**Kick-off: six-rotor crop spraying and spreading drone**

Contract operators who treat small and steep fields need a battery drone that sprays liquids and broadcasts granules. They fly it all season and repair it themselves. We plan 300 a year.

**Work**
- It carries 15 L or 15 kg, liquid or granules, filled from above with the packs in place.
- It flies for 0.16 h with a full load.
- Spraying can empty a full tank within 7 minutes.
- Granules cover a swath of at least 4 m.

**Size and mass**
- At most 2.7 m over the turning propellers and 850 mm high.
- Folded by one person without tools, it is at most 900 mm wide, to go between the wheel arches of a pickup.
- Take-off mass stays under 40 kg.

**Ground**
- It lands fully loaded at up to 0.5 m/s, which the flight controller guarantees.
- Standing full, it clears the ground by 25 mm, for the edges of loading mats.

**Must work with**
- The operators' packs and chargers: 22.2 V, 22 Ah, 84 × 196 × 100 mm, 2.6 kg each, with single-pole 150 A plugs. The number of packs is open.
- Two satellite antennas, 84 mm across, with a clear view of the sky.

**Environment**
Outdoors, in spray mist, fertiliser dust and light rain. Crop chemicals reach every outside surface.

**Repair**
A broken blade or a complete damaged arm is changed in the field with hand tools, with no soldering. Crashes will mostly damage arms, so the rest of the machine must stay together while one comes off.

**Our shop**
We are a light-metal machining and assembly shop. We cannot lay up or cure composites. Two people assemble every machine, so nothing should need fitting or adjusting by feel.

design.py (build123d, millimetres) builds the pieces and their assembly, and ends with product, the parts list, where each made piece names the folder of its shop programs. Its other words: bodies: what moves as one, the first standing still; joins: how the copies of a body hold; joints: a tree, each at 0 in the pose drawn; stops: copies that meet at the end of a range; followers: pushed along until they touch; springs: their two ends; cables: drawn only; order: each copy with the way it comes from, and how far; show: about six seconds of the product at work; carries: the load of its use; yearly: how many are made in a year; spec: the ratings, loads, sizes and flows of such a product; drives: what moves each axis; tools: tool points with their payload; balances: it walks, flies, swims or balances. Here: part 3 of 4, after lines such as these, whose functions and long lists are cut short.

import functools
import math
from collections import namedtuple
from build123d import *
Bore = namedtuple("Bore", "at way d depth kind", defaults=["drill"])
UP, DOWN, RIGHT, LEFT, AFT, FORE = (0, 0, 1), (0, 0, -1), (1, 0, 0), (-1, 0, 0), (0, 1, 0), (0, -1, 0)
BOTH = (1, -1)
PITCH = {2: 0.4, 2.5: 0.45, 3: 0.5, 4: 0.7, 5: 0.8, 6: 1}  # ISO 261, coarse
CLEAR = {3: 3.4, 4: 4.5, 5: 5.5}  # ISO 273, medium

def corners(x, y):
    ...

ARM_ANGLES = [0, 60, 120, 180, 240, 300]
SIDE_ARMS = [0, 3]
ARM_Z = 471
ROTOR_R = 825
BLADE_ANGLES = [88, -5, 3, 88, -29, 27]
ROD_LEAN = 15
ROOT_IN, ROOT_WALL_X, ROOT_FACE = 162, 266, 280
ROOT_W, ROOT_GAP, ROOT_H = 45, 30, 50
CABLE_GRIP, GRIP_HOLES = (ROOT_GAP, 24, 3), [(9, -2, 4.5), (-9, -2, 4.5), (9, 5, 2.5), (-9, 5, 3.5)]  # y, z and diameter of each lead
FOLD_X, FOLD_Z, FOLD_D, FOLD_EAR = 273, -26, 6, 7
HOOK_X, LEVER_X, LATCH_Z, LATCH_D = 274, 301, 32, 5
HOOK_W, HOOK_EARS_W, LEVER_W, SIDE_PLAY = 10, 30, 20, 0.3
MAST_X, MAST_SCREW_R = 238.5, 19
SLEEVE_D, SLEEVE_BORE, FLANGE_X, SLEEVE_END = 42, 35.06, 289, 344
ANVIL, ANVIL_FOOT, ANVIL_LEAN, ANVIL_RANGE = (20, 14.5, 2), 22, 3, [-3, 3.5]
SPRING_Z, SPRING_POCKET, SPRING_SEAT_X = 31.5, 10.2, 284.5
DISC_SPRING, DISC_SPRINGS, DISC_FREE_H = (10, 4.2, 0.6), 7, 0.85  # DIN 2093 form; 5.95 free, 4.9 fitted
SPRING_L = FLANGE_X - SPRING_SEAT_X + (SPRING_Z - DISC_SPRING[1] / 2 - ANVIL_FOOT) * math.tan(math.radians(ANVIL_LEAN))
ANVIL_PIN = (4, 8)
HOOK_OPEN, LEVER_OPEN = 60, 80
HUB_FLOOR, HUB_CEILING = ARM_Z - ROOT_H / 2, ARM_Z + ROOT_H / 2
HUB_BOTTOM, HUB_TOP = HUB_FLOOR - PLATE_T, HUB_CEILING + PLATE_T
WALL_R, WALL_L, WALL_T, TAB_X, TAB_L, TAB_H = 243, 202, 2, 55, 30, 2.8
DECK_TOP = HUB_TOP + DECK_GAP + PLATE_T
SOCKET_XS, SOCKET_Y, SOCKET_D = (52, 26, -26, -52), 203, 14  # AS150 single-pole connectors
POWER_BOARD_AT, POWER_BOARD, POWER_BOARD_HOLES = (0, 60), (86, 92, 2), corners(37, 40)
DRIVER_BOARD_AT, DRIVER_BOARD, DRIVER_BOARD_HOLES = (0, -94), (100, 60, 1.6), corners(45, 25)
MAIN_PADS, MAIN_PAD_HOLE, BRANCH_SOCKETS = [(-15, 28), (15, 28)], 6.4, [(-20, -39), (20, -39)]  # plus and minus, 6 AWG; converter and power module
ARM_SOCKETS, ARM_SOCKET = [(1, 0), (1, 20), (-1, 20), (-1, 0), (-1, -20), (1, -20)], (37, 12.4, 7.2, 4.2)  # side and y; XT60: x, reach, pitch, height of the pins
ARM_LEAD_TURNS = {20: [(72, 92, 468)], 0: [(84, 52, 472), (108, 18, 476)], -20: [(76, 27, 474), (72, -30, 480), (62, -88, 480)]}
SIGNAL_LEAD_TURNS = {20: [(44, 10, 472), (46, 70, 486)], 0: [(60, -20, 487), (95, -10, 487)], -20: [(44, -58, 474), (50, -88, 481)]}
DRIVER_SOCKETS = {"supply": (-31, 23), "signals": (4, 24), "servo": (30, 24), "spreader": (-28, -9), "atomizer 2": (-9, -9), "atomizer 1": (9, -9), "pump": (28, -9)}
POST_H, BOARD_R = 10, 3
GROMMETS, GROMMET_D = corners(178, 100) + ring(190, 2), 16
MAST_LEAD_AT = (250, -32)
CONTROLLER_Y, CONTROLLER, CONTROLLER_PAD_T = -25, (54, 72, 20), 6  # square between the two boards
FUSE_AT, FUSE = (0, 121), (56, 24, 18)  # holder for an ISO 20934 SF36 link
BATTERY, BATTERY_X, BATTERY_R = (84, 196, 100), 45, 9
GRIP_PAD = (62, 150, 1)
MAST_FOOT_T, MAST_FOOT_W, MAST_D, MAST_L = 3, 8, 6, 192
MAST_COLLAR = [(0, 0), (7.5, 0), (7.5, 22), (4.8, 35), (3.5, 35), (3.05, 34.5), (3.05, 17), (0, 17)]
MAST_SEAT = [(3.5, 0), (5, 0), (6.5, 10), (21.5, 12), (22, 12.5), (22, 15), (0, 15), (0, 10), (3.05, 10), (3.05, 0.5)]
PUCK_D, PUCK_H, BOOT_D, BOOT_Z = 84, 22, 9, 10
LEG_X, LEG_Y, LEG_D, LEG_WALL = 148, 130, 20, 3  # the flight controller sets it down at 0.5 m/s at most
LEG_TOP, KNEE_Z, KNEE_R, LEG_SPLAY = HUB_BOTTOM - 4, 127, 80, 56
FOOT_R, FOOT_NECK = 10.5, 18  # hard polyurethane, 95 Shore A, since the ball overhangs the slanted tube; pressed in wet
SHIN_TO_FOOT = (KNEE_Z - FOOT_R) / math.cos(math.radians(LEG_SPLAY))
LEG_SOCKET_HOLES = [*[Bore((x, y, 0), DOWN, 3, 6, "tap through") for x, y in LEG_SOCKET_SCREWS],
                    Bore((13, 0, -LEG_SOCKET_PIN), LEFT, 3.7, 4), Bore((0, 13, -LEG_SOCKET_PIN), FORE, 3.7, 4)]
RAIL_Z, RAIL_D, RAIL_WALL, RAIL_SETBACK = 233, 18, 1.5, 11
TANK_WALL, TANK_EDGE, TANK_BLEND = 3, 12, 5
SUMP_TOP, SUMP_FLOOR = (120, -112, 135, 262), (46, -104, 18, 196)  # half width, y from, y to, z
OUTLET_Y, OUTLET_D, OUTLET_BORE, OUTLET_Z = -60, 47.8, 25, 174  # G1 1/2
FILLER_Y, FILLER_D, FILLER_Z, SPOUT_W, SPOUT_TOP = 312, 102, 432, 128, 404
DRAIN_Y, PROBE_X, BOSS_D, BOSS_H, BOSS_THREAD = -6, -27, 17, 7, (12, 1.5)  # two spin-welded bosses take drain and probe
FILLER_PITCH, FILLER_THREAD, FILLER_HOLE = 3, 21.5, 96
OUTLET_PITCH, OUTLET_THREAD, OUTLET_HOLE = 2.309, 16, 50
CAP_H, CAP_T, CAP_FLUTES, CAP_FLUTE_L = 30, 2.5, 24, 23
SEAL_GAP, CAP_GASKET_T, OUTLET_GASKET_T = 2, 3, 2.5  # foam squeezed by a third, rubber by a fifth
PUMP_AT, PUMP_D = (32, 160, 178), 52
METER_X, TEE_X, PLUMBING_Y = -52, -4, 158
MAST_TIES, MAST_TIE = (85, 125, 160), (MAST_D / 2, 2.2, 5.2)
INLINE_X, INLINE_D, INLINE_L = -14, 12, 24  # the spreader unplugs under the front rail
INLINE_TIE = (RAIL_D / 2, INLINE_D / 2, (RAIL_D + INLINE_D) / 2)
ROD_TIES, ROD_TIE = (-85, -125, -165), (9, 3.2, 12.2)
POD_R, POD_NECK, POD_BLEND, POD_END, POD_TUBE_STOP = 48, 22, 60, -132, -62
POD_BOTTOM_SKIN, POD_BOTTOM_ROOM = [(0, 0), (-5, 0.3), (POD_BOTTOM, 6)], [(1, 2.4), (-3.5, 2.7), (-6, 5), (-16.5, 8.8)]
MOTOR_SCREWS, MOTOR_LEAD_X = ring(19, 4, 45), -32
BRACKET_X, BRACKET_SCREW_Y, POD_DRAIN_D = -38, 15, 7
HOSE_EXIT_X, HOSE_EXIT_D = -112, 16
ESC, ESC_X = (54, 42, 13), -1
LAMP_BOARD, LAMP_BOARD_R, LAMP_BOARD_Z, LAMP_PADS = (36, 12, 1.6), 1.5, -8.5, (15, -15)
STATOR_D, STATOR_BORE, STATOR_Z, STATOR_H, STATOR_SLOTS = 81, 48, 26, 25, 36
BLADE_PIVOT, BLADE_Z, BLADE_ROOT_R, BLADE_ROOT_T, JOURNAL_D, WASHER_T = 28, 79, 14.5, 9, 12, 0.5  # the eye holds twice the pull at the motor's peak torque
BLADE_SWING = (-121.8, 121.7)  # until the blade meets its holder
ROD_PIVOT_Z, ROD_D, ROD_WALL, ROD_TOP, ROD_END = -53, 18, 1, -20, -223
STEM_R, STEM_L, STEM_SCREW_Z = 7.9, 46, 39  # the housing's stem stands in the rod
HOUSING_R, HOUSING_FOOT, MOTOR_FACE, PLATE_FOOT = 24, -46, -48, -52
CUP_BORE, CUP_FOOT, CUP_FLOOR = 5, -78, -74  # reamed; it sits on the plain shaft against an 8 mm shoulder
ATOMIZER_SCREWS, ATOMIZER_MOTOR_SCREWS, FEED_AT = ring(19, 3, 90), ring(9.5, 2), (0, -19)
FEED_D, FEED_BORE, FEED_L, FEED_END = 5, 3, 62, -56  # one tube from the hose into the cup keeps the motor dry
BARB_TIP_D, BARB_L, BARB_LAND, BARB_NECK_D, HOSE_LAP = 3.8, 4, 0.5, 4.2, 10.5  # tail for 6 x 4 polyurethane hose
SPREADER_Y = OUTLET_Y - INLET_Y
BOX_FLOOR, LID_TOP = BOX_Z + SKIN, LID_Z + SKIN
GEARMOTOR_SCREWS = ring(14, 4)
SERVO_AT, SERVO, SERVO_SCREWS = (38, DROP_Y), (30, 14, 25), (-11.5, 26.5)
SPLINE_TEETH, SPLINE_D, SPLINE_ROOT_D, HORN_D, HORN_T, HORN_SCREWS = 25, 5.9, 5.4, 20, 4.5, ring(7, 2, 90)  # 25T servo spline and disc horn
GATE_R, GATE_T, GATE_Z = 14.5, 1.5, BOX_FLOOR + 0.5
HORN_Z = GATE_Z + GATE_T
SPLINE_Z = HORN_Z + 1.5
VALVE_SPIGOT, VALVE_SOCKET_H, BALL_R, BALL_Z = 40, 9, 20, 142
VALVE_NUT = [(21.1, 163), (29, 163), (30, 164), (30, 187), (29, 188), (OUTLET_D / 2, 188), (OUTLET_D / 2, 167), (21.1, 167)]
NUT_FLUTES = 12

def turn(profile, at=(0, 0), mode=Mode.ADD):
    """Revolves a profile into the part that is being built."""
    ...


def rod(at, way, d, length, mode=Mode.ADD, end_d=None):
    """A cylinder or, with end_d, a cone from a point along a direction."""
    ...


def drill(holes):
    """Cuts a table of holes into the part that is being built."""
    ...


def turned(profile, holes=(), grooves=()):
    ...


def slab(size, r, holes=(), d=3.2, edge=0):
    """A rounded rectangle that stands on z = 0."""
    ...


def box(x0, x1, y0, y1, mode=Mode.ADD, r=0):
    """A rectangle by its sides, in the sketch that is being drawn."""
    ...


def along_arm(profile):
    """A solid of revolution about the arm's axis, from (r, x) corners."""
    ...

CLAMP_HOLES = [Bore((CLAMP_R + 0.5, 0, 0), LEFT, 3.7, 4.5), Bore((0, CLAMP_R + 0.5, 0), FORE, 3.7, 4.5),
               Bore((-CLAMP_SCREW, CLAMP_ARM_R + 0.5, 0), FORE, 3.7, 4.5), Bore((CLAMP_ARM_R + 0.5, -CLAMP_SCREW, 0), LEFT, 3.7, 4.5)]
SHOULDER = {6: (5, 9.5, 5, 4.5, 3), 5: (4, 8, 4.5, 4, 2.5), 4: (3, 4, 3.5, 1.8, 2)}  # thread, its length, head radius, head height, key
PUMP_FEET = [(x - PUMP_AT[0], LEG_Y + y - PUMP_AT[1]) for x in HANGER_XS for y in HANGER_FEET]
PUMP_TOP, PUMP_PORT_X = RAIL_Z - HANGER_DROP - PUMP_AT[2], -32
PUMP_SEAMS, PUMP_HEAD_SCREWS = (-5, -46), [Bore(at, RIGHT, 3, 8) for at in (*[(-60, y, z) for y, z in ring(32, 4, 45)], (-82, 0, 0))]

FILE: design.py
def pump_motor():
    with BuildPart() as part:
        add(along_arm([(18.1, 0), (28, 0), (28, 12), (PUMP_D / 2, 13), (PUMP_D / 2, 80), (20, 88), (0, 88), (0, 70), (18.1, 70)]))
        for x, y in PUMP_FEET[1::2]:
            with BuildSketch(Plane.XY.offset(PUMP_TOP)):
                box(x - 9, x + 9, -y - 7, y + 7, r=5)
            extrude(amount=-4)
            with BuildSketch(Plane.XY.offset(PUMP_TOP)):
                box(x - 7, x + 7, -17, 17)
            extrude(amount=-14)
        with BuildSketch(Plane.YZ.offset(5)):  # vents
            for first in (204, 316):
                with PolarLocations(28, 3, first, 30):
                    Rectangle(5, 2.5)
        extrude(amount=5, mode=Mode.SUBTRACT)
        drill([Bore((x, y, PUMP_TOP), DOWN, CLEAR[4], 4) for x, y in PUMP_FEET])
    return part.part


def pump_rotor():
    with BuildPart() as part:
        add(along_arm([(0, -6), (4, -6), (4, 0.1), (18, 0.1), (18, 69.9), (0, 69.9)]))
        rod((-6, 1, 0), LEFT, 14, 8)  # eccentric that works the diaphragm
    return part.part


def pump_head():
    with BuildPart() as part:
        with BuildSketch(Plane.YZ):
            RectangleRounded(54, 54, 13)
            with PolarLocations(32, 4, 45):
                Circle(4)
        extrude(amount=-60)
        for x in PUMP_SEAMS:
            with BuildSketch(Plane.YZ.offset(x)):
                Rectangle(70, 70)
                RectangleRounded(52.8, 52.8, 12.4, mode=Mode.SUBTRACT)
                with PolarLocations(32, 4, 45):
                    Circle(3.4, mode=Mode.SUBTRACT)
            extrude(amount=-1, mode=Mode.SUBTRACT)
        for s in BOTH:
            rod((0, s * 28, 0), LEFT, 9, 18)
        rod((PUMP_PORT_X, -40, 0), AFT, 22, 80)
        drill(PUMP_HEAD_SCREWS[:4])
        drill([Bore((0, 0, 0), LEFT, 17, 15), *[Bore((PUMP_PORT_X, s * 40, 0), (0, -s, 0), 14, 10) for s in BOTH]])
    return part.part


def pressure_switch():
    with BuildPart() as part:
        add(seat((-60, 0, 0), RIGHT) * slab((36, 36, 20), 5, edge=2))
        with BuildSketch(Plane.YZ.offset(-60)):
            SlotOverall(44, 10)
        extrude(amount=-22)
        drill(PUMP_HEAD_SCREWS[4:])
    return part.part


def push_fitting():
    return turned([(3, -9), (7, -9), (7, 0), (11, 0), (11, 14), (8.5, 17), (8.5, 26), (4, 26), (4, 10), (3, 10)])


def suction_filter():
    return turned([(4, -9), (7, -9), (7, 0), (17, 2), (17, 14), (15, 15), (15, 42), (9, 46), (9, 58), (6, 58), (6, 46), (4, 46)])


def tank_boss():
    r = BOSS_THREAD[0] / 2
    return turned([(r, -BOSS_H), (9.5, -BOSS_H), (9.5, -2), (12, -2), (12, 0), (BOSS_D / 2, 0), (BOSS_D / 2, TANK_WALL), (r, TANK_WALL)])


def drain_elbow():
    drop, r = SUMP_FLOOR[3] - PUMP_AT[2], BOSS_THREAD[0] / 2
    with BuildPart() as part:
        turn([(0, -drop - 10), (10, -drop - 10), (10, -BOSS_H), (r, -BOSS_H), (r, TANK_WALL), (0, TANK_WALL)])
        rod((0, 0, -drop), AFT, 18, 26)
        drill([Bore((0, 0, TANK_WALL), DOWN, 8, drop + 8), Bore((0, 26, -drop), FORE, 7, 26), Bore((0, 26, -drop), FORE, 12, 12)])  # a screen keeps granules out
    return part.part


def valve_body():
    r, top = OUTLET_BORE / 2, OUTLET_Z - SEAL_GAP
    with BuildPart() as part:
        turn([(r, LID_TOP), (VALVE_SPIGOT / 2, LID_TOP), (VALVE_SPIGOT / 2, 123), (24, 124), (24, 159), (21, 161), (21, 167), (22.3, 167), (22.3, top), (13.9, top), (13.9, top + 1.5), (r, top + 1.5)])
        rod((-20, 0, BALL_Z), LEFT, 22, 10)
        with Locations((0, 0, BALL_Z)):
            Sphere(BALL_R + 0.03, mode=Mode.SUBTRACT)
        rod((0, 0, BALL_Z), LEFT, 12.06, 31, Mode.SUBTRACT)
        rod((-28, -8, BALL_Z - 5), LEFT, 3, 6)  # stop
        rod((-28, 5, BALL_Z + 8), LEFT, 3, 6)
    return part.part


def valve_nut():
    with BuildPart() as part:
        turn(VALVE_NUT)
        with BuildSketch(Plane.XY.offset(VALVE_NUT[0][1])):
            with PolarLocations(32, NUT_FLUTES):
                Circle(3)
        extrude(amount=18, mode=Mode.SUBTRACT)
    return part.part


def valve_ball():
    """Ball, stem and handle, shut."""
    with BuildPart() as part:
        Sphere(BALL_R)
        rod((0, 0, 0), LEFT, 12, 40)
        with BuildSketch(Plane.YZ.offset(-31)):
            SlotOverall(52, 7)
        extrude(amount=-12)
        rod((0, -BALL_R, 0), AFT, OUTLET_BORE, 2 * BALL_R, Mode.SUBTRACT)
    return part.part


def cap_vent():
    """The duckbill lets air in as the pump draws; the umbrella lets it out as the tank warms."""
    return turned([(0.8, -9), (1.5, -9), (4, -CAP_T), (3.25, -CAP_T), (3.25, 0), (8, 0), (8, 0.4), (4.5, 0.8), (1.8, 0.8)])


def level_probe():
    r = BOSS_THREAD[0] / 2
    return turned([(0, -20), (6, -20), (9, -12), (9, -BOSS_H), (r, -BOSS_H), (r, TANK_WALL), (4.5, 5), (0, 10)])


def flow_meter():
    with BuildPart() as part:
        add(along_arm([(0, -26), (8, -26), (8, -14), (13, -12), (13, 12), (8, 14), (8, 26), (4, 26), (4, 36), (0, 36)]))
        with BuildSketch(Plane.YZ):
            box(LEG_Y - PLUMBING_Y, 0, -4, 4)
            with Locations((LEG_Y - PLUMBING_Y, 0)):
                Circle(RAIL_D / 2 + 2)
                Circle(RAIL_D / 2, mode=Mode.SUBTRACT)
        extrude(amount=7, both=True)
        drill([Bore((-26, 0, 0), RIGHT, 5, 62), Bore((-26, 0, 0), RIGHT, 8, 10)])
    return part.part


def hose_tee():
    with BuildPart() as part:
        rod((-22, 0, 0), RIGHT, 16, 44)
        rod((0, 0, 0), AFT, 15, 22)
        drill([Bore((-22, 0, 0), RIGHT, 8, 12), Bore((-22, 0, 0), RIGHT, 6, 44), Bore((0, 22, 0), FORE, 4.5, 22), Bore((0, 22, 0), FORE, 6, 10)])
    return part.part


# ================================================================ Places
ARMS = range(len(ARM_ANGLES))
ARM = [Pos(0, 0, ARM_Z) * Rot(0, 0, a) for a in ARM_ANGLES]
POD = [arm * Pos(ROTOR_R, 0, 0) for arm in ARM]
ROTOR = [pod * Rot(0, 0, blades - a) for pod, blades, a in zip(POD, BLADE_ANGLES, ARM_ANGLES)]
BLADE = [[rotor * Rot(0, 0, a) * Pos(BLADE_PIVOT, 0, BLADE_Z) for a in (0, 180)] for rotor in ROTOR]
BRACKET = [POD[k] * Pos(BRACKET_X, 0, ROD_PIVOT_Z) for k in SIDE_ARMS]
ROD = [bracket * Rot(0, ROD_LEAN, 0) for bracket in BRACKET]
ATOMIZER = [place * Pos(0, 0, ROD_END) for place in ROD]
WALL = [Rot(0, 0, a) * Location(Plane((0, WALL_R - WALL_T / 2, ARM_Z), RIGHT, AFT)) for a in ARM_ANGLES]
MAST = [Pos(s * MAST_X, 0, HUB_TOP) for s in BOTH]
MAST_SEAT_Z = MAST_FOOT_T + MAST_COLLAR[-1][1] + MAST_L - MAST_SEAT[-2][1]
PUCK_Z = MAST_SEAT_Z + MAST_SEAT[5][1]
CORNER = [Pos(x, y, 0) * Rot(0, 0, 90 * k) for k, (x, y) in enumerate(corners(LEG_X, LEG_Y))]
LEG = [corner * Rot(0, 0, 45) for corner in CORNER]
FOOT = Pos(SHIN_TO_FOOT * math.sin(math.radians(LEG_SPLAY)), 0, FOOT_R) * Rot(0, -LEG_SPLAY, 0)
BATTERY_Z = DECK_TOP + GRIP_PAD[2]
PACK = [Pos(s * BATTERY_X, 0, BATTERY_Z) for s in BOTH]
SOCKET = [Pos(x, SOCKET_Y, HUB_CEILING) for x in SOCKET_XS]
CAP = Pos(0, FILLER_Y, FILLER_Z + SEAL_GAP + CAP_T - CAP_H)
OUTLET = Pos(0, OUTLET_Y, 0)
SPREADER = Pos(0, SPREADER_Y, 0)
GATE = SPREADER * Pos(*SERVO_AT, 0)
INLINE_AT = (INLINE_X, -LEG_Y, RAIL_Z - INLINE_TIE[2])
PUMP = Pos(*PUMP_AT)
PUMP_PORTS = [PUMP * Location(Plane((PUMP_PORT_X, s * 40, 0), z_dir=(0, s, 0))) for s in BOTH]
HERE = Location()
ESC_Z = POD_BOTTOM_ROOM[-1][0]
BALANCE_PLUG_AT = (74, 128)


def seat(at, way=DOWN):
    """Where a screw's head bears, and the way its shank points."""
    return Location(Plane(at, z_dir=-Vector(way)))


def seats(places, points, z, way=DOWN):
    return [place * seat((x, y, z), way) for place in places for x, y in points]


# ================================================================ Product
def of(name, count=1, k=0):
    """The k-th set of count copies of a piece."""
    return [f"{name}-{k * count + n + 1}" for n in range(count)]


def each(k, *names):
    """The k-th copies of several pieces; (name, count) where a set has more than one."""
    return [copy for name in names for copy in (of(name, 1, k) if isinstance(name, str) else of(*name, k))]


def point(place, at=(0, 0, 0)):
    return [round(v, 3) for v in (place * Pos(*at)).position]


def way_of(place, way):
    return [round(v, 6) for v in (place * Pos(*way)).position - place.position]


def made(name, material, finish, **more):
    return {name: {"folder": name.lower().replace(" ", "_"), "material": material, "finish": finish, **more}}


def bought(name, sold_as, finish, material, grams, **more):
    return {name: {"bought": sold_as, "finish": finish, "material": material, "grams": grams, **more}}


def standard(sold_as, *names, finish="stainless steel"):
    return {name: {"bought": sold_as, "finish": finish, "material": "stainless steel 304"} for name in names}


def thread(male, d, start, end, pitch=None):
    return {"male": male, "d": d, "pitch": pitch or PITCH[d], "from": start, "to": end}


def boss_thread(male):
    return thread(male, BOSS_THREAD[0], [0, 0, -BOSS_H], [0, 0, TANK_WALL], BOSS_THREAD[1])


def shoulder(name, d, length, form="ISO 7379"):
    size, tail = SHOULDER[d][:2]
    return bought(name, f"shoulder screw {form} {d} x {length} M{size}, A2", "stainless steel", "stainless steel 304", round(0.0062 * d * d * (length + 15)),
                  threads=[thread(True, size, [0, 0, -length], [0, 0, -length - tail])])


CARBON = "phenolic laminate"
ALLOY, SILVER, BLACK, YELLOW = "aluminium 6061-T6", "aluminium", "black anodised", "#f2d410 plastic"
MOTOR = "frameless outrunner BLDC motor 8125, 100 rpm/V, 48 V, sensorless"
PACK_NAME = "LiPo battery 6S 22.2 V 22 Ah"
PUMP_NAME = "DC motor 12 V 60 W with diaphragm pump head 5 L/min, pressure switch and suppression capacitors"
ATOMIZER_MOTOR = "sealed brushless motor 28 x 36, 12 V 45 W 12000 rpm, in a stainless can, with built-in controller, stall cut-out and FKM shaft seal"
GEARMOTOR = "gear motor 37 mm 12 V 18 W 1000 rpm, 6:1, suppression capacitors"
INLINE_NAME = "keyed in-line connector IP67, 5 poles, 4 A"
SERVO_NAME = "waterproof mini servo 5 V 0.8 N m with potentiometer and 25T spline"
VALVE_NAME = "single-union ball valve DN25 with G1 1/2 nut, PVC-U with PTFE seats and FKM seals"

PIECES = {
    **made("Bottom plate", CARBON, "#2b2c2e plastic"), **made("Top plate", CARBON, "#3a3b3d plastic"), **made("Battery deck", CARBON, "#333436 plastic"),
    **made("Side wall", CARBON, "#1c1d1e plastic"), **made("Rear wall", CARBON, "#1c1d1e plastic"),
    **made("Hub standoff", ALLOY, "red anodised"), **made("Deck spacer", ALLOY, "red anodised"), **made("Socket holder", "acetal (POM)", "black plastic"),
    **made("Grip pad", "rubber EPDM", "black rubber"), **made("Controller pad", "foam", "dark grey rubber"), **made("Tank pad", "foam", "black rubber"), **made("Hatch seal", "foam", "black rubber"),
    **made("Power board", "FR4", "green plastic"), **made("Driver board", "FR4", "green plastic"), **made("Lamp board", "FR4", "white plastic"),

    **made("Mast foot", ALLOY, BLACK), **made("Mast collar", ALLOY, BLACK), **made("Mast", "aluminium 7075-T6", "dark grey anodised"), **made("Mast seat", ALLOY, BLACK),
    **made("Cable grip", "rubber EPDM", "black rubber"), **made("Hinge root", ALLOY, "grey anodised"), **made("Hinge sleeve", ALLOY, SILVER),
    **made("Latch hook", "aluminium 7075-T6", "grey anodised"), **made("Latch lever", "aluminium 7075-T6", "grey anodised"), **made("Latch anvil", "stainless spring steel 301", "stainless steel"),
    **made("Pod top", "aluminium A380", "black paint"), **made("Pod bottom", "aluminium A380", "black paint"), **made("Lamp lens", "PC", "#4dffa0 plastic"),
    **made("Stator carrier", ALLOY, BLACK), **made("Bearing spacer", ALLOY, SILVER), **made("Shaft spacer", ALLOY, SILVER), **made("Motor bell", ALLOY, BLACK),
    **made("Rotor shaft", "stainless steel 303", "stainless steel"), **made("Blade holder", "aluminium 7075-T6", BLACK), **made("Holder cap", ALLOY, BLACK),
    **made("Propeller blade CCW", "PA6-GF30", "#1d1d1f plastic"), **made("Propeller blade CW", "PA6-GF30", "#1d1d1f plastic"),
    **made("Leg socket", ALLOY, BLACK), **made("Leg", ALLOY, BLACK), **made("Foot", "rubber PU", "black rubber"),
    **made("Corner clamp", "PA6-GF30", "black plastic"), **made("Cross rail", ALLOY, BLACK), **made("Side rail", ALLOY, BLACK), **made("Pump hanger", ALLOY, BLACK),
    **made("Tank", "HDPE", YELLOW),
    **made("Filler collar", "HDPE", YELLOW, threads=[thread(True, FILLER_D, [0, 0, FILLER_Z], [0, 0, FILLER_Z - FILLER_THREAD], FILLER_PITCH)]),
    **made("Outlet collar", "HDPE", YELLOW, threads=[thread(True, OUTLET_D, [0, 0, OUTLET_Z], [0, 0, OUTLET_Z + OUTLET_THREAD], OUTLET_PITCH)]),
    **made("Tank cap", "PP", "white plastic", threads=[thread(False, FILLER_D, [0, 0, 7], [0, 0, FILLER_THREAD], FILLER_PITCH)]),
    **made("Cap gasket", "foam", "black rubber"), **made("Outlet gasket", "rubber FKM", "black rubber"),
    **made("Rod bracket", ALLOY, BLACK), **made("Rod knuckle", ALLOY, BLACK), **made("Atomizer rod", ALLOY, BLACK),
    **made("Feed tube", "stainless steel 304", "stainless steel"), **made("Atomizer housing", "ASA", "black plastic"), **made("Atomizer plate", ALLOY, BLACK),
    **made("Purple atomizer cup", ALLOY, "purple anodised", folder="atomizer_cup"), **made("Red atomizer cup", ALLOY, "red anodised", folder="atomizer_cup"),
    **made("Spreader body", "ASA", YELLOW), **made("Spreader lid", "ASA", YELLOW), **made("Spreader guard", "PA6-GF30", YELLOW), **made("Spreader can", "ASA", YELLOW),
    **made("Spreader disc", "PA6", "white plastic"), **made("Spreader chute", "PA12", "white plastic"),
    **made("Disc shaft", "stainless steel 303", "stainless steel"), **made("Spreader gate", "stainless steel 304", "stainless steel"),
    **bought("Arm tube", "roll-wrapped carbon fibre tube 35 x 31", "#202122 plastic", "carbon fibre", 152),  # its supplier cuts and drills it to order
    **bought("Motor stator", MOTOR, "copper", "copper", 420), **bought("Motor rotor", MOTOR, "black paint", "steel", 195),
    **bought("Speed controller", "potted FOC speed controller (ESC) 14S 80 A with 5 V lamp output", "black plastic", "epoxy", 70),
    **bought("Battery", PACK_NAME, "#6d7074 plastic", "LiPo cells", 2590), **bought("Pack end pad", "self-adhesive foam pad 56 x 72 x 2", "black rubber", "foam", 2),
    **bought("Balance plug", "balance plug, 7 pins", "white plastic", "PA6", 3),
    **bought("Battery strap", "hook-and-loop strap 25 x 450 with buckle", "black fabric", "fabric", 9), **bought("Tank strap", "webbing strap 18 with sewn loop", "black fabric", "fabric", 6),
    **bought("Plus socket", "AS150 anti-spark socket 150 A, red", "red plastic", "PA6", 11), **bought("Minus socket", "AS150 socket 150 A, black", "black plastic", "PA6", 11),
    **bought("Plus plug", "AS150 anti-spark plug 150 A, red", "red plastic", "PA6", 11), **bought("Minus plug", "AS150 plug 150 A, black", "black plastic", "PA6", 11),
    **bought("Flight controller", "flight controller 5 V 3 W with IMU, barometer and keyed plugs", "dark grey paint", "aluminium", 90),
    **bought("Main fuse", "time-lag bolt-down fuse 200 A 70 V in a covered holder", "black plastic", "PA6", 35),
    **bought("Converter", "potted DC-DC converter 48 V to 12 V 15 A with current limit", "aluminium", "aluminium", 150),
    **bought("Power module", "power module 48 V to 5 V 3 A with voltage sensing", "black paint", "aluminium", 35),
    **bought("Receiver", "radio receiver 2.4 GHz 5 V 0.5 W", "black plastic", "ABS", 18), **bought("Status lamp", "status LED module 5 V 0.3 W", "black plastic", "PC", 12),
    **bought("GNSS antenna", "GNSS antenna with compass 5 V", "white plastic", "ASA", 50), **bought("Antenna boot", "GNSS antenna with compass 5 V", "black rubber", "TPU", 0.5),
    **bought("Whip antenna", "whip antenna 2.4 GHz with bulkhead stud", "black plastic", "TPU", 12, threads=[thread(True, 6, [0, 0, 0], [0, 0, -9])]),
    **{f"{where} cable tie": {"bought": "nylon cable tie 3 x 100", "finish": "black plastic", "material": "PA6", "grams": 0.3, "flexible": True} for where in ("Rod", "Mast", "Rail", "Socket")},
    **bought("Grommet", "rubber grommet 16 x 12 x 3", "black rubber", "rubber EPDM", 1),
    **bought("Hose grommet", "push-in rubber grommet 16 x 14", "black rubber", "rubber EPDM", 0.5),
    **bought("Board post", "brass spacer M3 x 10, tapped through", "brass", "brass C360", 1.7, threads=[thread(False, 3, [0, 0, 0], [0, 0, POST_H])]),
    **shoulder("Fold pin", FOLD_D, ROOT_W), **shoulder("Hook pin", LATCH_D, HOOK_EARS_W), **shoulder("Lever pin", LATCH_D, LEVER_W), **shoulder("Anvil pin", *ANVIL_PIN, "with low head"),
    **bought("Latch spring", f"stack of {DISC_SPRINGS} disc springs 10 x 4.2 x 0.6, {DISC_SPRINGS * DISC_FREE_H:g} free, stainless", "stainless steel", "stainless spring steel 301", 2.1),
    **bought("Bearing circlip", "circlip for bores DIN 472 24 x 1.2, stainless", "stainless steel", "stainless spring steel 301", 1.5, flexible=True),
    "Hook friction ring": {"bought": "ORING 6x1.5", "material": "rubber FKM"},
    **bought("Friction washer", "PTFE washer 12 x 20 x 0.5", "white plastic", "PTFE", 0.2),
    **bought("Shaft washer", "thick washer DIN 7349 M5, A2", "stainless steel", "stainless steel 304", 2.4),
    **bought("Disc washer", "mudguard washer 3.2 x 12, A2", "stainless steel", "stainless steel 304", 0.7),
    **bought("Strap washer", "mudguard washer 3.2 x 12, A2", "stainless steel", "stainless steel 304", 0.7),
    **bought("Pump motor", PUMP_NAME, "black paint", "steel", 230), **bought("Pump rotor", PUMP_NAME, "steel", "steel", 130),
    **bought("Pump head", PUMP_NAME, "#deddd2 plastic", "PP", 110, threads=[thread(False, 14, [PUMP_PORT_X, s * 40, 0], [PUMP_PORT_X, s * 30, 0], 1.5) for s in BOTH]),
    **bought("Pump pressure switch", PUMP_NAME, "black plastic", "PP", 25), **bought("Pump head screw", PUMP_NAME, "stainless steel", "stainless steel 304", 0.7),
    **bought("Push fitting", "push fitting M14 for 8 mm hose", "black plastic", "acetal (POM)", 8, threads=[thread(True, 14, [0, 0, 0], [0, 0, -9], 1.5)]),
    **bought("Fitting collet", "push fitting M14 for 8 mm hose", "blue plastic", "acetal (POM)", 1),
    **bought("Suction filter", "in-line strainer 50 mesh M14 for 12 mm hose", "black plastic", "PP", 22, threads=[thread(True, 14, [0, 0, 0], [0, 0, -9], 1.5)]),
    **bought("Tank boss", "spin-weld tank boss M12 x 1.5", "black plastic", "HDPE", 2, threads=[boss_thread(False)]),
    **bought("Drain elbow", "swivel elbow M12 x 1.5 for 12 mm hose, with inlet screen and FKM seals", "black plastic", "PP", 9, threads=[boss_thread(True)]),
    **bought("Level sensor", "optical level probe 5 V, M12 x 1.5, with FKM seal", "black plastic", "PP", 5, threads=[boss_thread(True)]),
    **bought("Cap vent valve", "push-in duckbill and umbrella vent valve 6 mm", "white rubber", "silicone", 0.4),
    **bought("Valve body", VALVE_NAME, "white plastic", "PVC", 68), **bought("Valve ball and handle", VALVE_NAME, "black plastic", "PVC", 30),
    **bought("Valve nut", VALVE_NAME, "white plastic", "PVC", 36, threads=[thread(False, OUTLET_D, [0, 0, VALVE_NUT[4][1]], [0, 0, OUTLET_Z - 1], OUTLET_PITCH)]),
    **bought("Flow meter", "Hall flow meter 5 V 0.3 to 6 L/min with tube clip", "black plastic", "acetal (POM)", 30),
    **bought("Hose tee", "push-fit reducing tee 8 to 6 mm", "black plastic", "acetal (POM)", 9),
    **bought("Atomizer motor", ATOMIZER_MOTOR, "stainless steel", "stainless steel 304", 65, threads=[thread(False, 3, [x, y, MOTOR_FACE], [x, y, MOTOR_FACE + 5]) for x, y in ATOMIZER_MOTOR_SCREWS]),
    **bought("Atomizer motor shaft", ATOMIZER_MOTOR, "stainless steel", "stainless steel 304", 20, threads=[thread(True, 4, [0, 0, CUP_FOOT + 1], [0, 0, CUP_FOOT - 4.5])]),
    **bought("Anti-drip valve", "cartridge check valve 4 mm, 0.2 bar, orifice 1.3, FKM seat", "stainless steel", "stainless steel 316", 0.7),
    **bought("Spreader gear motor", GEARMOTOR, "steel", "steel", 150, threads=[thread(False, 3, [x, y, LID_TOP], [x, y, LID_TOP + 5]) for x, y in GEARMOTOR_SCREWS]),
    **bought("Spreader motor shaft", GEARMOTOR, "steel", "steel", 6),
    **bought("Gate servo", SERVO_NAME, "black plastic", "PA6", 22),
    **bought("Gate servo output", SERVO_NAME, "steel", "steel", 3, threads=[thread(False, 3, [0, 0, SPLINE_Z], [0, 0, SPLINE_Z + 7])]),
    **bought("Gate horn", "aluminium disc horn 25T, 20 mm, tapped M3 on a 14 mm circle", "aluminium", ALLOY, 3, threads=[thread(False, 3, [x, y, HORN_Z], [x, y, HORN_Z + HORN_T]) for x, y in HORN_SCREWS]),
    **bought("Spreader socket", INLINE_NAME, "black plastic", "PA6", 5), **bought("Spreader plug", INLINE_NAME, "black plastic", "PA6", 5),
    **standard("ISO10642 M3x10", "Top plate screw", "Socket holder screw", "Collar screw"), **standard("ISO10642 M3x16", "Deck screw", "Atomizer screw"),
    **standard("ISO10642 M3x8", "Atomizer motor screw"),
    **standard("ISO7380 M3x6", "Board screw", "Sleeve keeper screw", "Gear motor screw", "Gate screw"),
    **standard("ISO7380 M3x8", "Post screw", "Pod keeper screw", "Leg socket screw", "Disc screw", "Horn screw"), **standard("ISO7380 M3x12", "Mast screw"),
    **standard("ISO7380 M3x10", "Bottom plate screw", "Holder cap screw", "Strap screw"),
    **standard("ISO7380 M5x10", "Shaft screw with thread lock"), **standard("ISO7380 M5x12", "Blade bolt"),
    **standard("ISO4762 M3x10", "Pod case screw", "Bracket screw"), **standard("ISO4762 M3x12", "Sleeve clamp screw", "Pod clamp screw"),
    **standard("ISO4762 M4x10", "Carrier screw with thread lock", "Pump screw"), **standard("ISO7380 M4x12", "Holder screw"), **standard("ISO4762 M5x25", "Rod bolt"),
    **standard("ISO4762 M3x30", "Knuckle bolt"), **standard("TAPPING 2.9x6.5", "Stem screw"),
    **standard("ISO10511 M3", "Mast nut", "Strap nut", "Knuckle nut"), **standard("ISO10511 M4", "Hook pin nut", "Lever pin nut"), **standard("ISO7040 M5", "Fold pin nut", "Rod nut"),
    **standard("ISO4035 M6", "Antenna nut"), **standard("DIN1587 M4", "Cup nut"), **standard("ISO2338 2.5x6", "Mast dowel"),
    **standard("ISO4026 M4x6", "Hanger set screw"), **standard("ISO4026 M3x5", "Disc shaft set screw"),
    **standard("TAPPING 3.5x9.5", "Leg screw", "Cradle screw"), **standard("TAPPING 2.9x9.5", "Lid screw", "Can screw", "Guard screw", "Chute screw"), **standard("TAPPING 2.2x6.5", "Servo screw"),
    **standard("BEARING 6901", "Rotor bearing outer ring", "Rotor bearing inner ring"), **standard("BEARING 688", "Disc bearing outer ring", "Disc bearing inner ring"),  # the 6901 are ordered with C3 clearance
    "Rod friction washer": {"bought": "NYLON M5"},
}

CUPS = ["Purple atomizer cup-1", "Red atomizer cup-1"]
BLADES = [of("Propeller blade CW" if k % 2 else "Propeller blade CCW", 2, k // 2) for k in ARMS]
BODIES, JOINTS, STOPS, DRIVES, FOLLOWERS, SPRINGS = {"frame": ["Bottom plate-1"]}, [], [], [], [], []


def hinge(name, on, moves, copies, place, at, axis, **more):
    BODIES[moves] = copies
    JOINTS.append({"name": name, "type": "hinge", "on": on, "moves": moves, "at": point(place, at), "axis": way_of(place, axis), **more})


def stop(joint, at, *between):
    STOPS.append({"joint": joint, "at": at, "between": list(between)})


def drive(joint, by, rated, peak, rpm):
    DRIVES.append({"joint": joint, "by": by, "rated": rated, "peak": peak, "speed": 6 * rpm, "brake": False})


def stowed(k):
    """Both blades of a rotor laid back along their arm."""
    across = (ARM_ANGLES[k] + 90 - BLADE_ANGLES[k] + 180) % 360 - 180
    return {f"rotor {k + 1}": across, f"blade {k + 1}a": 90, f"blade {k + 1}b": -90}


for k in ARMS:
    n, side = k + 1, SIDE_ARMS.index(k) if k in SIDE_ARMS else None
    on_arm = each(k, "Hinge sleeve", "Latch spring", "Anvil pin", "Arm tube", ("Sleeve clamp screw", 2), ("Sleeve keeper screw", 2), "Pod top", "Pod bottom", ("Pod clamp screw", 4), ("Pod case screw", 2),
                  "Pod keeper screw", "Speed controller", "Lamp board", "Lamp lens", "Stator carrier", ("Carrier screw with thread lock", 4), "Motor stator", ("Rotor bearing outer ring", 2), "Bearing spacer", "Bearing circlip")
    first = {f"latch lever {n}": LEVER_OPEN, f"latch hook {n}": HOOK_OPEN, **stowed(k)}
    if side is not None:
        on_arm += each(side, "Hose grommet", "Rod bracket", ("Bracket screw", 2), "Rod bolt", "Rod nut")
        first[f"rod fold {side + 1}"] = 90 - ROD_LEAN
    root, sleeve, hook, lever, anvil = each(k, "Hinge root", "Hinge sleeve", "Latch hook", "Latch lever", "Latch anvil")
    rings = of("Hook friction ring", 2, k)
    # the latch holds the arm spread; folded, it hangs by its weight
    hinge(f"arm fold {n}", "frame", f"arm {n}", on_arm, ARM[k], (FOLD_X, 0, FOLD_Z), AFT, range=[0, 90], after=first, holds_by=[lever, anvil])
    hinge(f"latch hook {n}", "frame", f"hook {n}", [hook, *rings], ARM[k], (HOOK_X, 0, LATCH_Z), FORE, range=[0, HOOK_OPEN], after={f"latch lever {n}": LEVER_OPEN}, holds_by=[rings[0], root])
    # open, the lever swings freely; shut, the springs hold it past centre
    hinge(f"latch lever {n}", f"hook {n}", f"lever {n}", each(k, "Latch lever", "Lever pin", "Lever pin nut"), ARM[k], (LEVER_X, 0, LATCH_Z), FORE, range=[0, LEVER_OPEN], holds_by="hand")
    hinge(f"latch anvil {n}", f"arm {n}", f"anvil {n}", [anvil], ARM[k], (FLANGE_X, 0, ANVIL_FOOT), AFT, range=ANVIL_RANGE)
    FOLLOWERS.append({"joint": f"latch anvil {n}", "between": [anvil, lever], "toward": 1})
    SPRINGS.append({"copy": f"Latch spring-{n}", "from": [f"arm {n}", point(ARM[k], (SPRING_SEAT_X, 0, SPRING_Z))], "to": [f"anvil {n}", point(ARM[k], (SPRING_SEAT_X + SPRING_L, 0, SPRING_Z))]})
    stop(f"latch anvil {n}", ANVIL_RANGE[0], anvil, sleeve)
    stop(f"latch anvil {n}", ANVIL_RANGE[1], anvil, f"Anvil pin-{n}")
    stop(f"latch hook {n}", 0, hook, sleeve)
    stop(f"arm fold {n}", 0, sleeve, root)
    stop(f"arm fold {n}", 90, sleeve, root)
    stop(f"latch hook {n}", HOOK_OPEN, hook, root)
    stop(f"latch lever {n}", 0, lever, sleeve)
    stop(f"latch lever {n}", LEVER_OPEN, lever, hook)
    hinge(f"rotor {n}", f"arm {n}", f"propeller {n}", each(k, "Motor rotor", "Motor bell", "Rotor shaft", ("Rotor bearing inner ring", 2), "Shaft spacer", "Shaft washer", "Shaft screw with thread lock", "Blade holder",
          ("Holder screw", 4), ("Friction washer", 4), "Holder cap", ("Blade bolt", 2), ("Holder cap screw", 2)), POD[k], (0, 0, STATOR_Z), UP)
    drive(f"rotor {n}", each(k, "Motor stator", "Motor rotor"), 3.1, 5, 4700)  # the bare motor's speed on full packs; at the 40.35 kg reckoned with a full tank it hovers at 2690 rpm and lifts 1.8 times that weight at 3600
    for j, letter in enumerate("ab"):
        hinge(f"blade {n}{letter}", f"propeller {n}", f"blade {n}{letter}", [BLADES[k][j]], BLADE[k][j], (0, 0, 0), UP, range=sorted(a * (-1) ** k for a in BLADE_SWING),
              holds_by=[of("Friction washer", 4, k)[2 * j + 1], BLADES[k][j]])
        for end in JOINTS[-1]["range"]:
            stop(f"blade {n}{letter}", end, BLADES[k][j], f"Blade holder-{n}")

for side, k in enumerate(SIDE_ARMS):
    n = side + 1
    hinge(f"rod fold {n}", f"arm {k + 1}", f"rod {n}", each(side, "Rod knuckle", "Atomizer rod", "Atomizer housing", "Atomizer plate", "Feed tube", "Atomizer motor", ("Atomizer screw", 3),
          ("Atomizer motor screw", 2), ("Rod cable tie", 3), ("Rod friction washer", 2), "Anti-drip valve", "Stem screw", "Knuckle bolt", "Knuckle nut"),
          BRACKET[side], (0, 0, 0), AFT, range=[-ROD_LEAN, 90 - ROD_LEAN], holds_by=[of("Rod friction washer", 2, side)[0], f"Rod bracket-{n}"])
    for end in (-ROD_LEAN, 90 - ROD_LEAN):
        stop(f"rod fold {n}", end, *each(side, "Rod knuckle", "Rod bracket"))
    hinge(f"atomizer {n}", f"rod {n}", f"cup {n}", [CUPS[side], *each(side, "Atomizer motor shaft", "Cup nut")], ATOMIZER[side], (0, 0, PLATE_FOOT), UP)
    drive(f"atomizer {n}", each(side, "Atomizer motor", "Atomizer motor shaft"), 0.03, 0.06, 12000)  # 1.2 L/min take 0.024 N m

hinge("spreader disc", "frame", "disc", each(0, "Spreader disc", "Disc shaft", "Spreader motor shaft", "Disc shaft set screw", "Disc bearing inner ring", "Disc washer", "Disc screw"),
      SPREADER, (0, 0, BOX_FLOOR), UP)
hinge("spreader gate", "frame", "gate", each(0, "Spreader gate", "Gate servo output", "Gate horn", "Horn screw", ("Gate screw", 2)), GATE, (0, 0, GATE_Z), DOWN, range=[0, 90])
hinge("pump", "frame", "pump shaft", ["Pump rotor-1"], PUMP, (0, 0, 0), RIGHT)
hinge("outlet valve", "frame", "ball", ["Valve ball and handle-1"], OUTLET, (0, 0, BALL_Z), LEFT, range=[0, 90], holds_by=["Valve body-1", "Valve ball and handle-1"])
for end in (0, 90):
    stop("outlet valve", end, "Valve ball and handle-1", "Valve body-1")
drive("spreader disc", each(0, "Spreader gear motor", "Spreader motor shaft"), 0.12, 0.3, 1000)
drive("spreader gate", each(0, "Gate servo", "Gate servo output"), 0.3, 0.8, 50)
drive("pump", each(0, "Pump motor", "Pump rotor"), 0.15, 0.3, 3000)

# Machine screws without a lock nut go in with medium thread lock; those that touch ASA, which it cracks, or run in plastic go in dry
# glue: epoxy on tubes, stators and magnet rings, thermal adhesive under the speed controllers, solvent on ASA and PVC, adhesive tape under pads and avionics
# press: also the plugs' spring contacts and the tee's push-fit collet; weld: spin-welded
JOINS = [
    *[[*each(k, a, b), how] for k in ARMS for a, b, how in (
        ("Arm tube", "Hinge sleeve", "clamp"), ("Arm tube", "Pod top", "clamp"), ("Motor stator", "Stator carrier", "glue"), ("Motor rotor", "Motor bell", "glue"),
        ("Cable grip", "Hinge root", "glue"), ("Rotor shaft", "Motor bell", "press"), ("Speed controller", "Pod bottom", "glue"), ("Lamp board", "Speed controller", "glue"), ("Lamp lens", "Pod bottom", "glue"))],
    *[[bearing, f"Stator carrier-{k + 1}", "press"] for k in ARMS for bearing in of("Rotor bearing outer ring", 2, k)],
    *[[*each(k, a, b), how] for k in (0, 1) for a, b, how in (
        ("Mast", "Mast collar", "glue"), ("Mast dowel", "Mast collar", "glue"), ("Mast seat", "Mast", "glue"), ("GNSS antenna", "Mast seat", "glue"), ("Plus plug", "Plus socket", "press"), ("Minus plug", "Minus socket", "press"),
        ("Atomizer rod", "Rod knuckle", "glue"), ("Feed tube", "Atomizer housing", "glue"), ("Anti-drip valve", "Feed tube", "crimp"))],
    *[[pad, "Battery deck-1", "glue"] for pad in each(0, ("Grip pad", 2), "Hatch seal")],
    *[[plug, "Battery deck-1", "rests"] for plug in of("Balance plug", 2)],  # they hang on their leads
    *[[pad, f"Battery-{k + 1}", "glue"] for k in (0, 1) for pad in of("Pack end pad", 2, k)],
    *[[strap, f"Battery-{k + 1}", "tie"] for k in (0, 1) for strap in of("Battery strap", 2, k)],  # through the deck's slots, shut by hook and loop
    *[[tie, f"{tube}-{k + 1}", "tie"] for where, tube in (("Rod", "Atomizer rod"), ("Mast", "Mast")) for k in (0, 1) for tie in of(f"{where} cable tie", 3, k)],
    *[[f"Hose grommet-{side + 1}", f"Pod bottom-{k + 1}", "press"] for side, k in enumerate(SIDE_ARMS)],
    *[[tie, "Cross rail-2", "tie"] for tie in each(0, ("Rail cable tie", 2), "Socket cable tie")], ["Socket cable tie-1", "Spreader socket-1", "tie"],
    *[[strap, "Cross rail-1", "tie"] for strap in of("Tank strap", 2)],  # a sewn loop round the rail
    *[[unit, "Bottom plate-1", "glue"] for unit in each(0, "Controller pad", "Converter", "Power module", "Main fuse", "Receiver", "Tank pad")],
    *[[*each(k, "Foot", "Leg"), "press"] for k in range(4)],
    ["Flight controller-1", "Controller pad-1", "glue"], ["Status lamp-1", "Rear wall-1", "glue"], *[[boss, "Tank-1", "weld"] for boss in of("Tank boss", 2)],
    ["Filler collar-1", "Tank-1", "weld"], ["Outlet collar-1", "Tank-1", "weld"], ["Flow meter-1", "Cross rail-1", "clamp"], ["Hose tee-1", "Flow meter-1", "press"], ["Valve body-1", "Spreader lid-1", "glue"],
    ["Disc bearing outer ring-1", "Spreader body-1", "press"], ["Disc bearing inner ring-1", "Disc shaft-1", "press"],
]


# ---- Order of assembly
def put(copies, way=None, travel=30, place=HERE, **more):
    step = {"put": [copies] if isinstance(copies, str) else copies, **more}
    return {**step, "from": way_of(place, way), "travel": travel} if way else step


def group(name, *steps):
    return {"group": name, "steps": list(steps)}


def mast_steps(k):
    foot, collar, bolt = each(k, "Mast foot", "Mast collar", "Collar screw")
    return group(f"mast {k + 1}", put(collar), put(f"Mast dowel-{k + 1}", DOWN), put(foot, DOWN), put(bolt, DOWN))


def arm_steps(k):
    n, arm = k + 1, ARM[k]
    bearings = [list(rings) for rings in zip(of("Rotor bearing outer ring", 2, k), of("Rotor bearing inner ring", 2, k))]
    keepers = of("Sleeve keeper screw", 2, k)
    return [
        put(f"Hinge sleeve-{n}", RIGHT, 30, arm), put(f"Fold pin-{n}", AFT, 60, arm), put(f"Fold pin nut-{n}", FORE, 15, arm),
        put(f"Arm tube-{n}", RIGHT, 70, arm), put([keepers[0], *of("Sleeve clamp screw", 2, k)], AFT, 30, arm), put(keepers[1], FORE, 20, arm),
        put(f"Latch spring-{n}", RIGHT, 15, arm), put(f"Latch anvil-{n}", RIGHT, 15, arm), put(f"Anvil pin-{n}", RIGHT, 20, arm),
        group(f"hook {n}", put(f"Latch hook-{n}"), *[put(copy, (0, s, 0), 10, arm) for copy, s in zip(of("Hook friction ring", 2, k), BOTH)]),
        put(f"@hook {n}", UP), put(f"Hook pin-{n}", AFT, 45, arm), put(f"Hook pin nut-{n}", FORE, 15, arm),
        put(f"Latch lever-{n}", RIGHT, 60, arm), put(f"Lever pin-{n}", AFT, 35, arm), put(f"Lever pin nut-{n}", FORE, 15, arm),
        group(f"bell {n}", put(f"Motor bell-{n}"), put(f"Rotor shaft-{n}", UP, 50), put(f"Motor rotor-{n}", DOWN, 40)),
        group(f"motor {n}", put(f"Stator carrier-{n}"), put(bearings[1], DOWN, 40), put(each(k, "Bearing spacer", "Shaft spacer"), DOWN, 35), put(bearings[0], DOWN),
              put(f"Bearing circlip-{n}", DOWN), put(f"Motor stator-{n}", UP),
              put(f"@bell {n}", UP, 40), put(f"Shaft washer-{n}", DOWN), put(f"Shaft screw with thread lock-{n}", DOWN), put(f"Pod top-{n}", DOWN), put(of("Carrier screw with thread lock", 4, k), DOWN)),
        group(f"pod {n}", put(f"Pod bottom-{n}"), put(f"Speed controller-{n}", UP), put(f"Lamp board-{n}", UP), put(f"Lamp lens-{n}", UP)),
        put(f"@motor {n}", UP), put(f"Pod keeper screw-{n}", UP), put(f"@pod {n}", DOWN), put(of("Pod clamp screw", 4, k), UP), put(of("Pod case screw", 2, k), DOWN)]


def rod_steps(k):
    n, at = k + 1, ROD[k]
    return [
        put(each(k, "Rod bracket", "Hose grommet"), DOWN), put(of("Bracket screw", 2, k), DOWN, 50),
        group(f"feed {n}", put(f"Feed tube-{n}"), put(f"Anti-drip valve-{n}", DOWN, 15, at)),
        group(f"atomizer {n}", put(f"Atomizer plate-{n}"), put(each(k, "Atomizer motor", "Atomizer motor shaft"), UP, 50, at), put(of("Atomizer motor screw", 2, k), DOWN, 45, at),
              put(f"Atomizer housing-{n}", UP, 40, at), put(of("Atomizer screw", 3, k), DOWN, 50, at), put(f"@feed {n}", DOWN, 100, at), put(CUPS[k], DOWN, 40, at),
              put(f"Cup nut-{n}", DOWN, 15, at), put(f"Atomizer rod-{n}", UP, 55, at), put(f"Stem screw-{n}", RIGHT, 15, at), put(f"Rod knuckle-{n}", UP, 30, at),
              put(f"Knuckle bolt-{n}", RIGHT, 35, at), put(f"Knuckle nut-{n}", LEFT, 15, at), *[put(copy, (0, s, 0), 15, at) for copy, s in zip(of("Rod friction washer", 2, k), BOTH)]),
        put(f"@atomizer {n}", DOWN), put(f"Rod bolt-{n}", FORE, 35, at), put(f"Rod nut-{n}", AFT, 15, at)]


def corner_screws(name, holes, which):
    return [put(of(name, len(holes), k)[j], tuple(-v for v in holes[j].way), 15, CORNER[k]) for k in range(4) for j in which]


WASHERS = of("Friction washer", 24)
ORDER = [
    put("Bottom plate-1"), put(of("Hinge root", 6) + of("Hub standoff", 12), UP), put(of("Bottom plate screw", 60), DOWN), put(of("Grommet", len(GROMMETS)), UP, 10),
    put(of("Cable grip", 6), UP, 45), put(of("Leg socket", 4), DOWN), put(of("Leg socket screw", 16), UP, 70), put(of("Board post", 8), UP, 60), put(of("Post screw", 8), DOWN),
    put(each(0, "Power board", "Driver board", "Controller pad", "Converter", "Power module", "Main fuse", "Receiver"), UP, 60), put([*of("Board screw", 8), "Flight controller-1"], UP, 60),
    put("Tank pad-1", DOWN),
    group("tank", put("Tank-1"), put(of("Tank boss", 2), DOWN), put("Outlet collar-1", DOWN), put("Filler collar-1", UP), put("Drain elbow-1", DOWN), put("Level sensor-1", DOWN), put("Cap gasket-1", UP),
          put("Tank cap-1", UP, 40), put("Cap vent valve-1", UP)), put("@tank", DOWN, 60),
    group("rear rail", put("Cross rail-1"), put("Pump hanger-1", RIGHT, 100), put("Flow meter-1", LEFT, 130), put("Tank strap-1", RIGHT, 70), put("Tank strap-2", LEFT, 70),
          put("Pump hanger-2", RIGHT, 50), put(of("Hanger set screw", 2), AFT), put("Hose tee-1", RIGHT, 15), put("Corner clamp-1", RIGHT), put("Corner clamp-2", LEFT)),
    group("cradle", put("Cross rail-2"), put("Corner clamp-3", LEFT), put("Corner clamp-4", RIGHT), put(of("Side rail", 2), AFT), put("@rear rail", AFT),
          *corner_screws("Cradle screw", CLAMP_HOLES, (2, 3))),
    put("@cradle", DOWN, 280), put(of("Strap washer", 2), DOWN, 15), put(of("Strap screw", 2), DOWN, 15), put(of("Strap nut", 2), UP, 60),
    put(of("Leg", 4), DOWN, 230), *corner_screws("Leg screw", LEG_SOCKET_HOLES[4:], (0, 1)), *corner_screws("Cradle screw", CLAMP_HOLES, (0, 1)),
    *[put(f"Foot-{k + 1}", DOWN, 30, LEG[k] * FOOT) for k in range(4)],
    put(["Rear wall-1", *of("Side wall", 5)], UP, 60), put("Status lamp-1", AFT), mast_steps(0), mast_steps(1),
    group("sockets", put("Socket holder-1"), put(of("Plus socket", 2) + of("Minus socket", 2), UP)),
    group("lid", put("Top plate-1"), put("@sockets", DOWN), put(of("Socket holder screw", 3), UP),
          put("Whip antenna-1", UP), put("Antenna nut-1", DOWN), put("@mast 1", UP), put("@mast 2", UP), put(of("Mast screw", 8)[::2], UP, 15), put(of("Mast nut", 4), DOWN)),
    put("@lid", UP, 40), put(of("Top plate screw", 54) + of("Mast screw", 8)[1::2], UP, 50), put(of("Mast", 2), UP), put(of("Mast seat", 2), UP),
    *[put(each(k, "GNSS antenna", "Antenna boot"), UP) for k in (0, 1)],
    *[step for k in ARMS for step in arm_steps(k)], *rod_steps(0), *rod_steps(1),
    group("pump", put(each(0, "Pump motor", "Pump rotor", "Pump head", "Pump pressure switch", ("Pump head screw", 5))), put(each(0, "Push fitting", "Fitting collet"), AFT), put("Suction filter-1", FORE)),
    put("@pump", DOWN, 60), put(of("Pump screw", 4), DOWN, 70),
    group("spreader lid", put("Spreader lid-1"), put(each(0, "Spreader gear motor", "Spreader motor shaft"), UP), put(of("Gear motor screw", 4), DOWN, 45), put("Disc shaft-1", DOWN, 40),
          put("Disc shaft set screw-1", RIGHT, 10), put(each(0, "Gate servo", "Gate servo output"), DOWN, 60), put(of("Servo screw", 2), DOWN, 50), put("Spreader can-1", UP, 60),
          put(of("Can screw", 4), UP, 15), put("Spreader chute-1", DOWN, 70), put(of("Chute screw", 2), DOWN, 70), put("Gate horn-1", DOWN, 40), put("Spreader gate-1", DOWN),
          put(["Horn screw-1", *of("Gate screw", 2)], DOWN, 40), put(each(0, "Valve body", "Valve ball and handle", "Valve nut"), UP, 60)),
    group("spreader", put("Spreader body-1"), put("Spreader guard-1", DOWN), put(of("Guard screw", 3), UP, 50), put(each(0, "Disc bearing outer ring", "Disc bearing inner ring"), UP, 45),
          put("@spreader lid", UP, 70), put(of("Lid screw", 4), UP, 15), put("Spreader disc-1", DOWN), put("Disc washer-1", DOWN), put("Disc screw-1", DOWN), put("Outlet gasket-1", UP)),
    put("@spreader", DOWN), put(each(0, "Spreader socket", "Spreader plug"), FORE),
    put(each(0, ("Rod cable tie", 6), ("Mast cable tie", 6), ("Rail cable tie", 2), "Socket cable tie"), in_place="tied"),
    group("deck", put("Battery deck-1"), put(of("Grip pad", 2), UP), put(of("Battery strap", 4), in_place="threaded"), put("Hatch seal-1", DOWN)),
    put(of("Deck spacer", 6), UP), put("@deck", UP), put(of("Deck screw", 6), UP), put(of("Battery", 2), FORE, 180),
    put(of("Pack end pad", 4)[::2], AFT), put(of("Pack end pad", 4)[1::2], FORE),
    put(of("Minus plug", 2) + of("Balance plug", 2), UP), put(of("Plus plug", 2), UP),
    put(of("Blade holder", 6), UP), put(of("Holder screw", 24) + WASHERS[::2], UP), put([b for pair in BLADES for b in pair], UP), put(WASHERS[1::2], UP),
    put(of("Holder cap", 6), UP), put(of("Blade bolt", 12) + of("Holder cap screw", 12), UP),
]


# ---- Cables and hoses
def via(body, place, *points):
    return [(body, Vector(point(place, p))) for p in points]


def fixed(*points):
    return via("frame", HERE, *points)


def cable(d, finish, *runs):
    """A lead through its stations; it runs straight again 30 mm from a sharp turn."""
    given = [station for run in runs for station in run]
    legs = [b - a for (_, a), (_, b) in zip(given, given[1:])]
    sharp = [False, *(a.get_angle(b) > 25 for a, b in zip(legs, legs[1:])), False]
    stations = given[:1]
    for k, leg in enumerate(legs):
        (body, a), (other, b) = given[k:k + 2]
        if body == other and leg.length > 85:
            stations += [(body, a + leg.normalized() * 30)] * sharp[k] + [(body, b - leg.normalized() * 30)] * sharp[k + 1]
        stations.append((other, b))
    legs = [(b - a).normalized() for (_, a), (_, b) in zip(stations, stations[1:])]
    ways = [legs[0], *((a + b).normalized() for a, b in zip(legs, legs[1:])), legs[-1]]
    return {"d": d, "finish": finish, "through": [[body, [round(v, 1) for v in at], [round(v, 3) for v in way]] for (body, at), way in zip(stations, ways)]}


RED, DARK, WHITE, HOSE = "red rubber", "black rubber", "white rubber", "#e4e6e2 plastic"
POWER_TOP, DRIVER_TOP = (HUB_FLOOR + POST_H + size[2] for size in (POWER_BOARD, DRIVER_BOARD))
PORT_Z = HUB_FLOOR + CONTROLLER_PAD_T + CONTROLLER[2] / 2


def from_power_board(pad, rise):
    x, y = POWER_BOARD_AT[0] + pad[0], POWER_BOARD_AT[1] + pad[1]
    return fixed((x, y, POWER_TOP), (x, y, POWER_TOP + rise))


def from_driver_board(socket, rise=18, dx=0):
    x, y = DRIVER_BOARD_AT[0] + DRIVER_SOCKETS[socket][0] + dx, DRIVER_BOARD_AT[1] + DRIVER_SOCKETS[socket][1]
    return fixed((x, y, DRIVER_TOP), (x, y, DRIVER_TOP + rise))


def from_controller(side, y, z=PORT_Z):
    return fixed(*[(side * (CONTROLLER[0] / 2 + out), CONTROLLER_Y + y, z) for out in (0, 6)])


def past_the_post(s, apart):
    return fixed((s * 56, -100 + apart, 486 + 0.8 * apart), (s * 100, -88 + apart, 485 + 0.8 * apart))


def through_grommet(k, dx, dy):
    x, y = GROMMETS[k][0] + dx, GROMMETS[k][1] + dy
    return fixed((0.88 * x, 1.1 * y, HUB_FLOOR + 30), (x, y, HUB_FLOOR + 6), (x, y, HUB_FLOOR - 1), (x, y, HUB_BOTTOM - 6))


SERVICE_LOOP = [(195, 17), (205, 12), (209, -1), (213, -14), (223, -19), (233, -15), (237, -5), (241, 4), (251, 8)]  # 50 mm of slack; the fold takes 40


def over_the_fold(k, lead, y, z):
    """Through the grip, the service loop in the root and the hinge."""
    grip_y, grip_z, _ = GRIP_HOLES[lead]
    lane = math.copysign(11.5, grip_y) if lead > 1 else y
    return (via("frame", ARM[k], (136, 1.3 * grip_y, grip_z + 7), *[(x, grip_y, grip_z) for x in (154, ROOT_IN - 1, ROOT_IN + 5, ROOT_IN + 8)],
                *[(x, lane, rise) for x, rise in SERVICE_LOOP], (ROOT_WALL_X + 4, y, z))
            + via(f"arm {k + 1}", ARM[k], (FLANGE_X, y, z), (SLEEVE_END, y, z)))


def down_the_arm(k, lead, y, z):
    return over_the_fold(k, lead, y, z) + via(f"arm {k + 1}", POD[k], (POD_END, y, z), (POD_TUBE_STOP, y, z - 2), (ESC_X - ESC[0] / 2, y, z - 8))


def arm_cables(k):
    arm, (side, row), (x, reach, pitch, high) = f"arm {k + 1}", ARM_SOCKETS[k], ARM_SOCKET
    mouth = Vector(side * (x + reach), POWER_BOARD_AT[1] + row, POWER_TOP + high)
    way = [mouth, mouth + Vector(side * 8, 0, 0), *[Vector(side * a, b, c) for a, b, c in ARM_LEAD_TURNS[row]], Vector(point(ARM[k], (ROOT_IN, 0, 0)))]
    across = [Vector(0, side, 0)] * 2 + [Vector(UP).cross(b - a).normalized() for a, b in zip(way[1:], way[3:])]
    return [
        *[cable(4.5, colour, fixed(*[tuple(at + left * s * pitch / 2) for at, left in zip(way, across)]), down_the_arm(k, lead, 7 * s, -2))
          for lead, (colour, s) in enumerate(zip((RED, DARK), BOTH))],
        cable(2.5, WHITE, from_controller(side, row), fixed(*[(side * a, b, c) for a, b, c in SIGNAL_LEAD_TURNS[row]]), down_the_arm(k, 2, 3, 5)),
        *[cable(3, DARK, via(arm, POD[k], (-25, y, ESC_Z + ESC[2]), (-26, y, 0), (MOTOR_LEAD_X, y, 13), (MOTOR_LEAD_X, y, STATOR_Z - 3))) for y in (-3.1, 0, 3.1)],
        *[cable(1, colour, via(arm, POD[k], (18, y, ESC_Z + ESC[2]), (21, y, 2), (31, y, 2), (33, y, -6), (ESC_X + ESC[0] / 2 + LAMP_BOARD[2], y, LAMP_BOARD_Z)))
          for colour, y in zip((RED, DARK), LAMP_PADS)]]


def battery_leads():
    leads = []
    for x, colour in zip(SOCKET_XS, (RED, DARK) * 2):
        top, back = BATTERY_Z + BATTERY[2], BATTERY[1] / 2
        leads.append(cable(8, colour, fixed((1.15 * x, back - 12, top), (1.15 * x, back + 2, top + 12), (1.1 * x, back + 50, top + 8), (x, SOCKET_Y - 3, HUB_CEILING + 62), (x, SOCKET_Y, HUB_CEILING + 46))))
    for s in BOTH:
        x, y = s * BALANCE_PLUG_AT[0], BALANCE_PLUG_AT[1]
        leads.append(cable(3, RED, fixed((x, BATTERY[1] / 2, BATTERY_Z + 85), (x, BATTERY[1] / 2 + 10, BATTERY_Z + 80), (x, y, DECK_TOP + 30), (x, y, DECK_TOP + 9))))
    under = [fixed((x, SOCKET_Y, HUB_CEILING - 15), (x, SOCKET_Y - 12, HUB_CEILING - 18)) for x in SOCKET_XS]
    for colour, start, pad in zip((RED, DARK), (under[2], under[1]), MAIN_PADS):
        leads.append(cable(8, colour, start, fixed((pad[0], 135, 485), (pad[0], POWER_BOARD_AT[1] + pad[1] + 20, 484)), from_power_board(pad, 6)[::-1]))
    for s, start in zip(BOTH, (under[0], under[3])):
        leads.append(cable(8, DARK, start, fixed((s * 58, 152, 459), (s * 50, FUSE_AT[1] + 7, 455), (s * FUSE[0] / 2, FUSE_AT[1], 455))))
    return leads

def spray_lines(side):
    """Hose and motor lead of an atomizer: through the arm's tube, out under the pod and down the rod."""
    k, s = SIDE_ARMS[side], BOTH[side]
    arm, on_rod, x = f"arm {k + 1}", f"rod {side + 1}", HOSE_EXIT_X
    from_tee = ([(TEE_X + 22, PLUMBING_Y, RAIL_Z), (60, PLUMBING_Y, RAIL_Z)] if s > 0 else [(TEE_X, PLUMBING_Y + 22, RAIL_Z), (TEE_X, PLUMBING_Y + 30, RAIL_Z), (-45, 212, 240)])
    inlet = GROMMETS[4 + side]
    return [
        cable(6, HOSE, fixed(*from_tee, (s * 122, 162, 242), (s * 146, 150, 280), (s * 146, 150, 380), (s * 128, 140, 412), (s * 140, 95, 434), (s * 160, 50, 424), (s * 184, 12, 420),
                             (*inlet, HUB_BOTTOM - 3), (*inlet, HUB_FLOOR + 3)),
              via("frame", ARM[k], (212, 0, 0), (236, 0, -2), (258, 0, -8)), via(arm, ARM[k], (FLANGE_X, 0, -8), (SLEEVE_END, 0, -8)),
              via(arm, POD[k], (x - 50, -2, -2), (x - 18, -2, -2), (x - 2, -2, -14), (x + 1, -2, -22), (x + 16, -6, -38), (x + 42, -16, -48)),
              via(on_rod, ROD[side], (-6, -17, -40), *[(0, -ROD_TIE[2], z) for z in (-70, *ROD_TIES, -175)]), via(on_rod, ATOMIZER[side], (*FEED_AT, 20), (*FEED_AT, FEED_END + FEED_L - HOSE_LAP))),
        cable(3.5, DARK, from_driver_board(f"atomizer {side + 1}", 24), past_the_post(s, 0), fixed((s * 118, -30, 484)),
              over_the_fold(k, 3, -3, 5),
              via(arm, POD[k], (x - 50, 4, -6), (x - 14, 3, -6), (x - 2, 3, -14), (x, 3, -22), (x + 12, 4, -38), (x + 36, 10, -40), (x + 57, 24, -34)),
              via(on_rod, ROD[side], (4, 26, -22), (0, 16, -53), (0, 8.5, -60), (0, 1, -76), (0, 0, -120), (-0.5, 0, ROD_END + STEM_L), (0, 0, ROD_END + MOTOR_FACE + 36)))]


def mast_lead(s):
    x, y, top = s * MAST_LEAD_AT[0], MAST_LEAD_AT[1], HUB_TOP + PUCK_Z
    down_the_mast = [(-PUCK_D / 2 - 4, top + BOOT_Z), (-PUCK_D / 2 - 12, top + 6), (-PUCK_D / 2 - 12, top - 10), (-32, top - 18), *[(-MAST_TIE[2], HUB_TOP + z) for z in (178, 168, *MAST_TIES[::-1], 72)], (-12, HUB_TOP + 48)]
    return cable(4, DARK, fixed(*[(s * MAST_X, *at) for at in down_the_mast], (x, y, HUB_TOP + 12), (x, y, HUB_TOP - 1), (x, y, HUB_CEILING - 6), (s * 225, -34, HUB_CEILING - 22),
                                (s * 125, -35, HUB_CEILING - 23), (s * 58, -35, HUB_CEILING - 23)), from_controller(s, -10)[::-1])
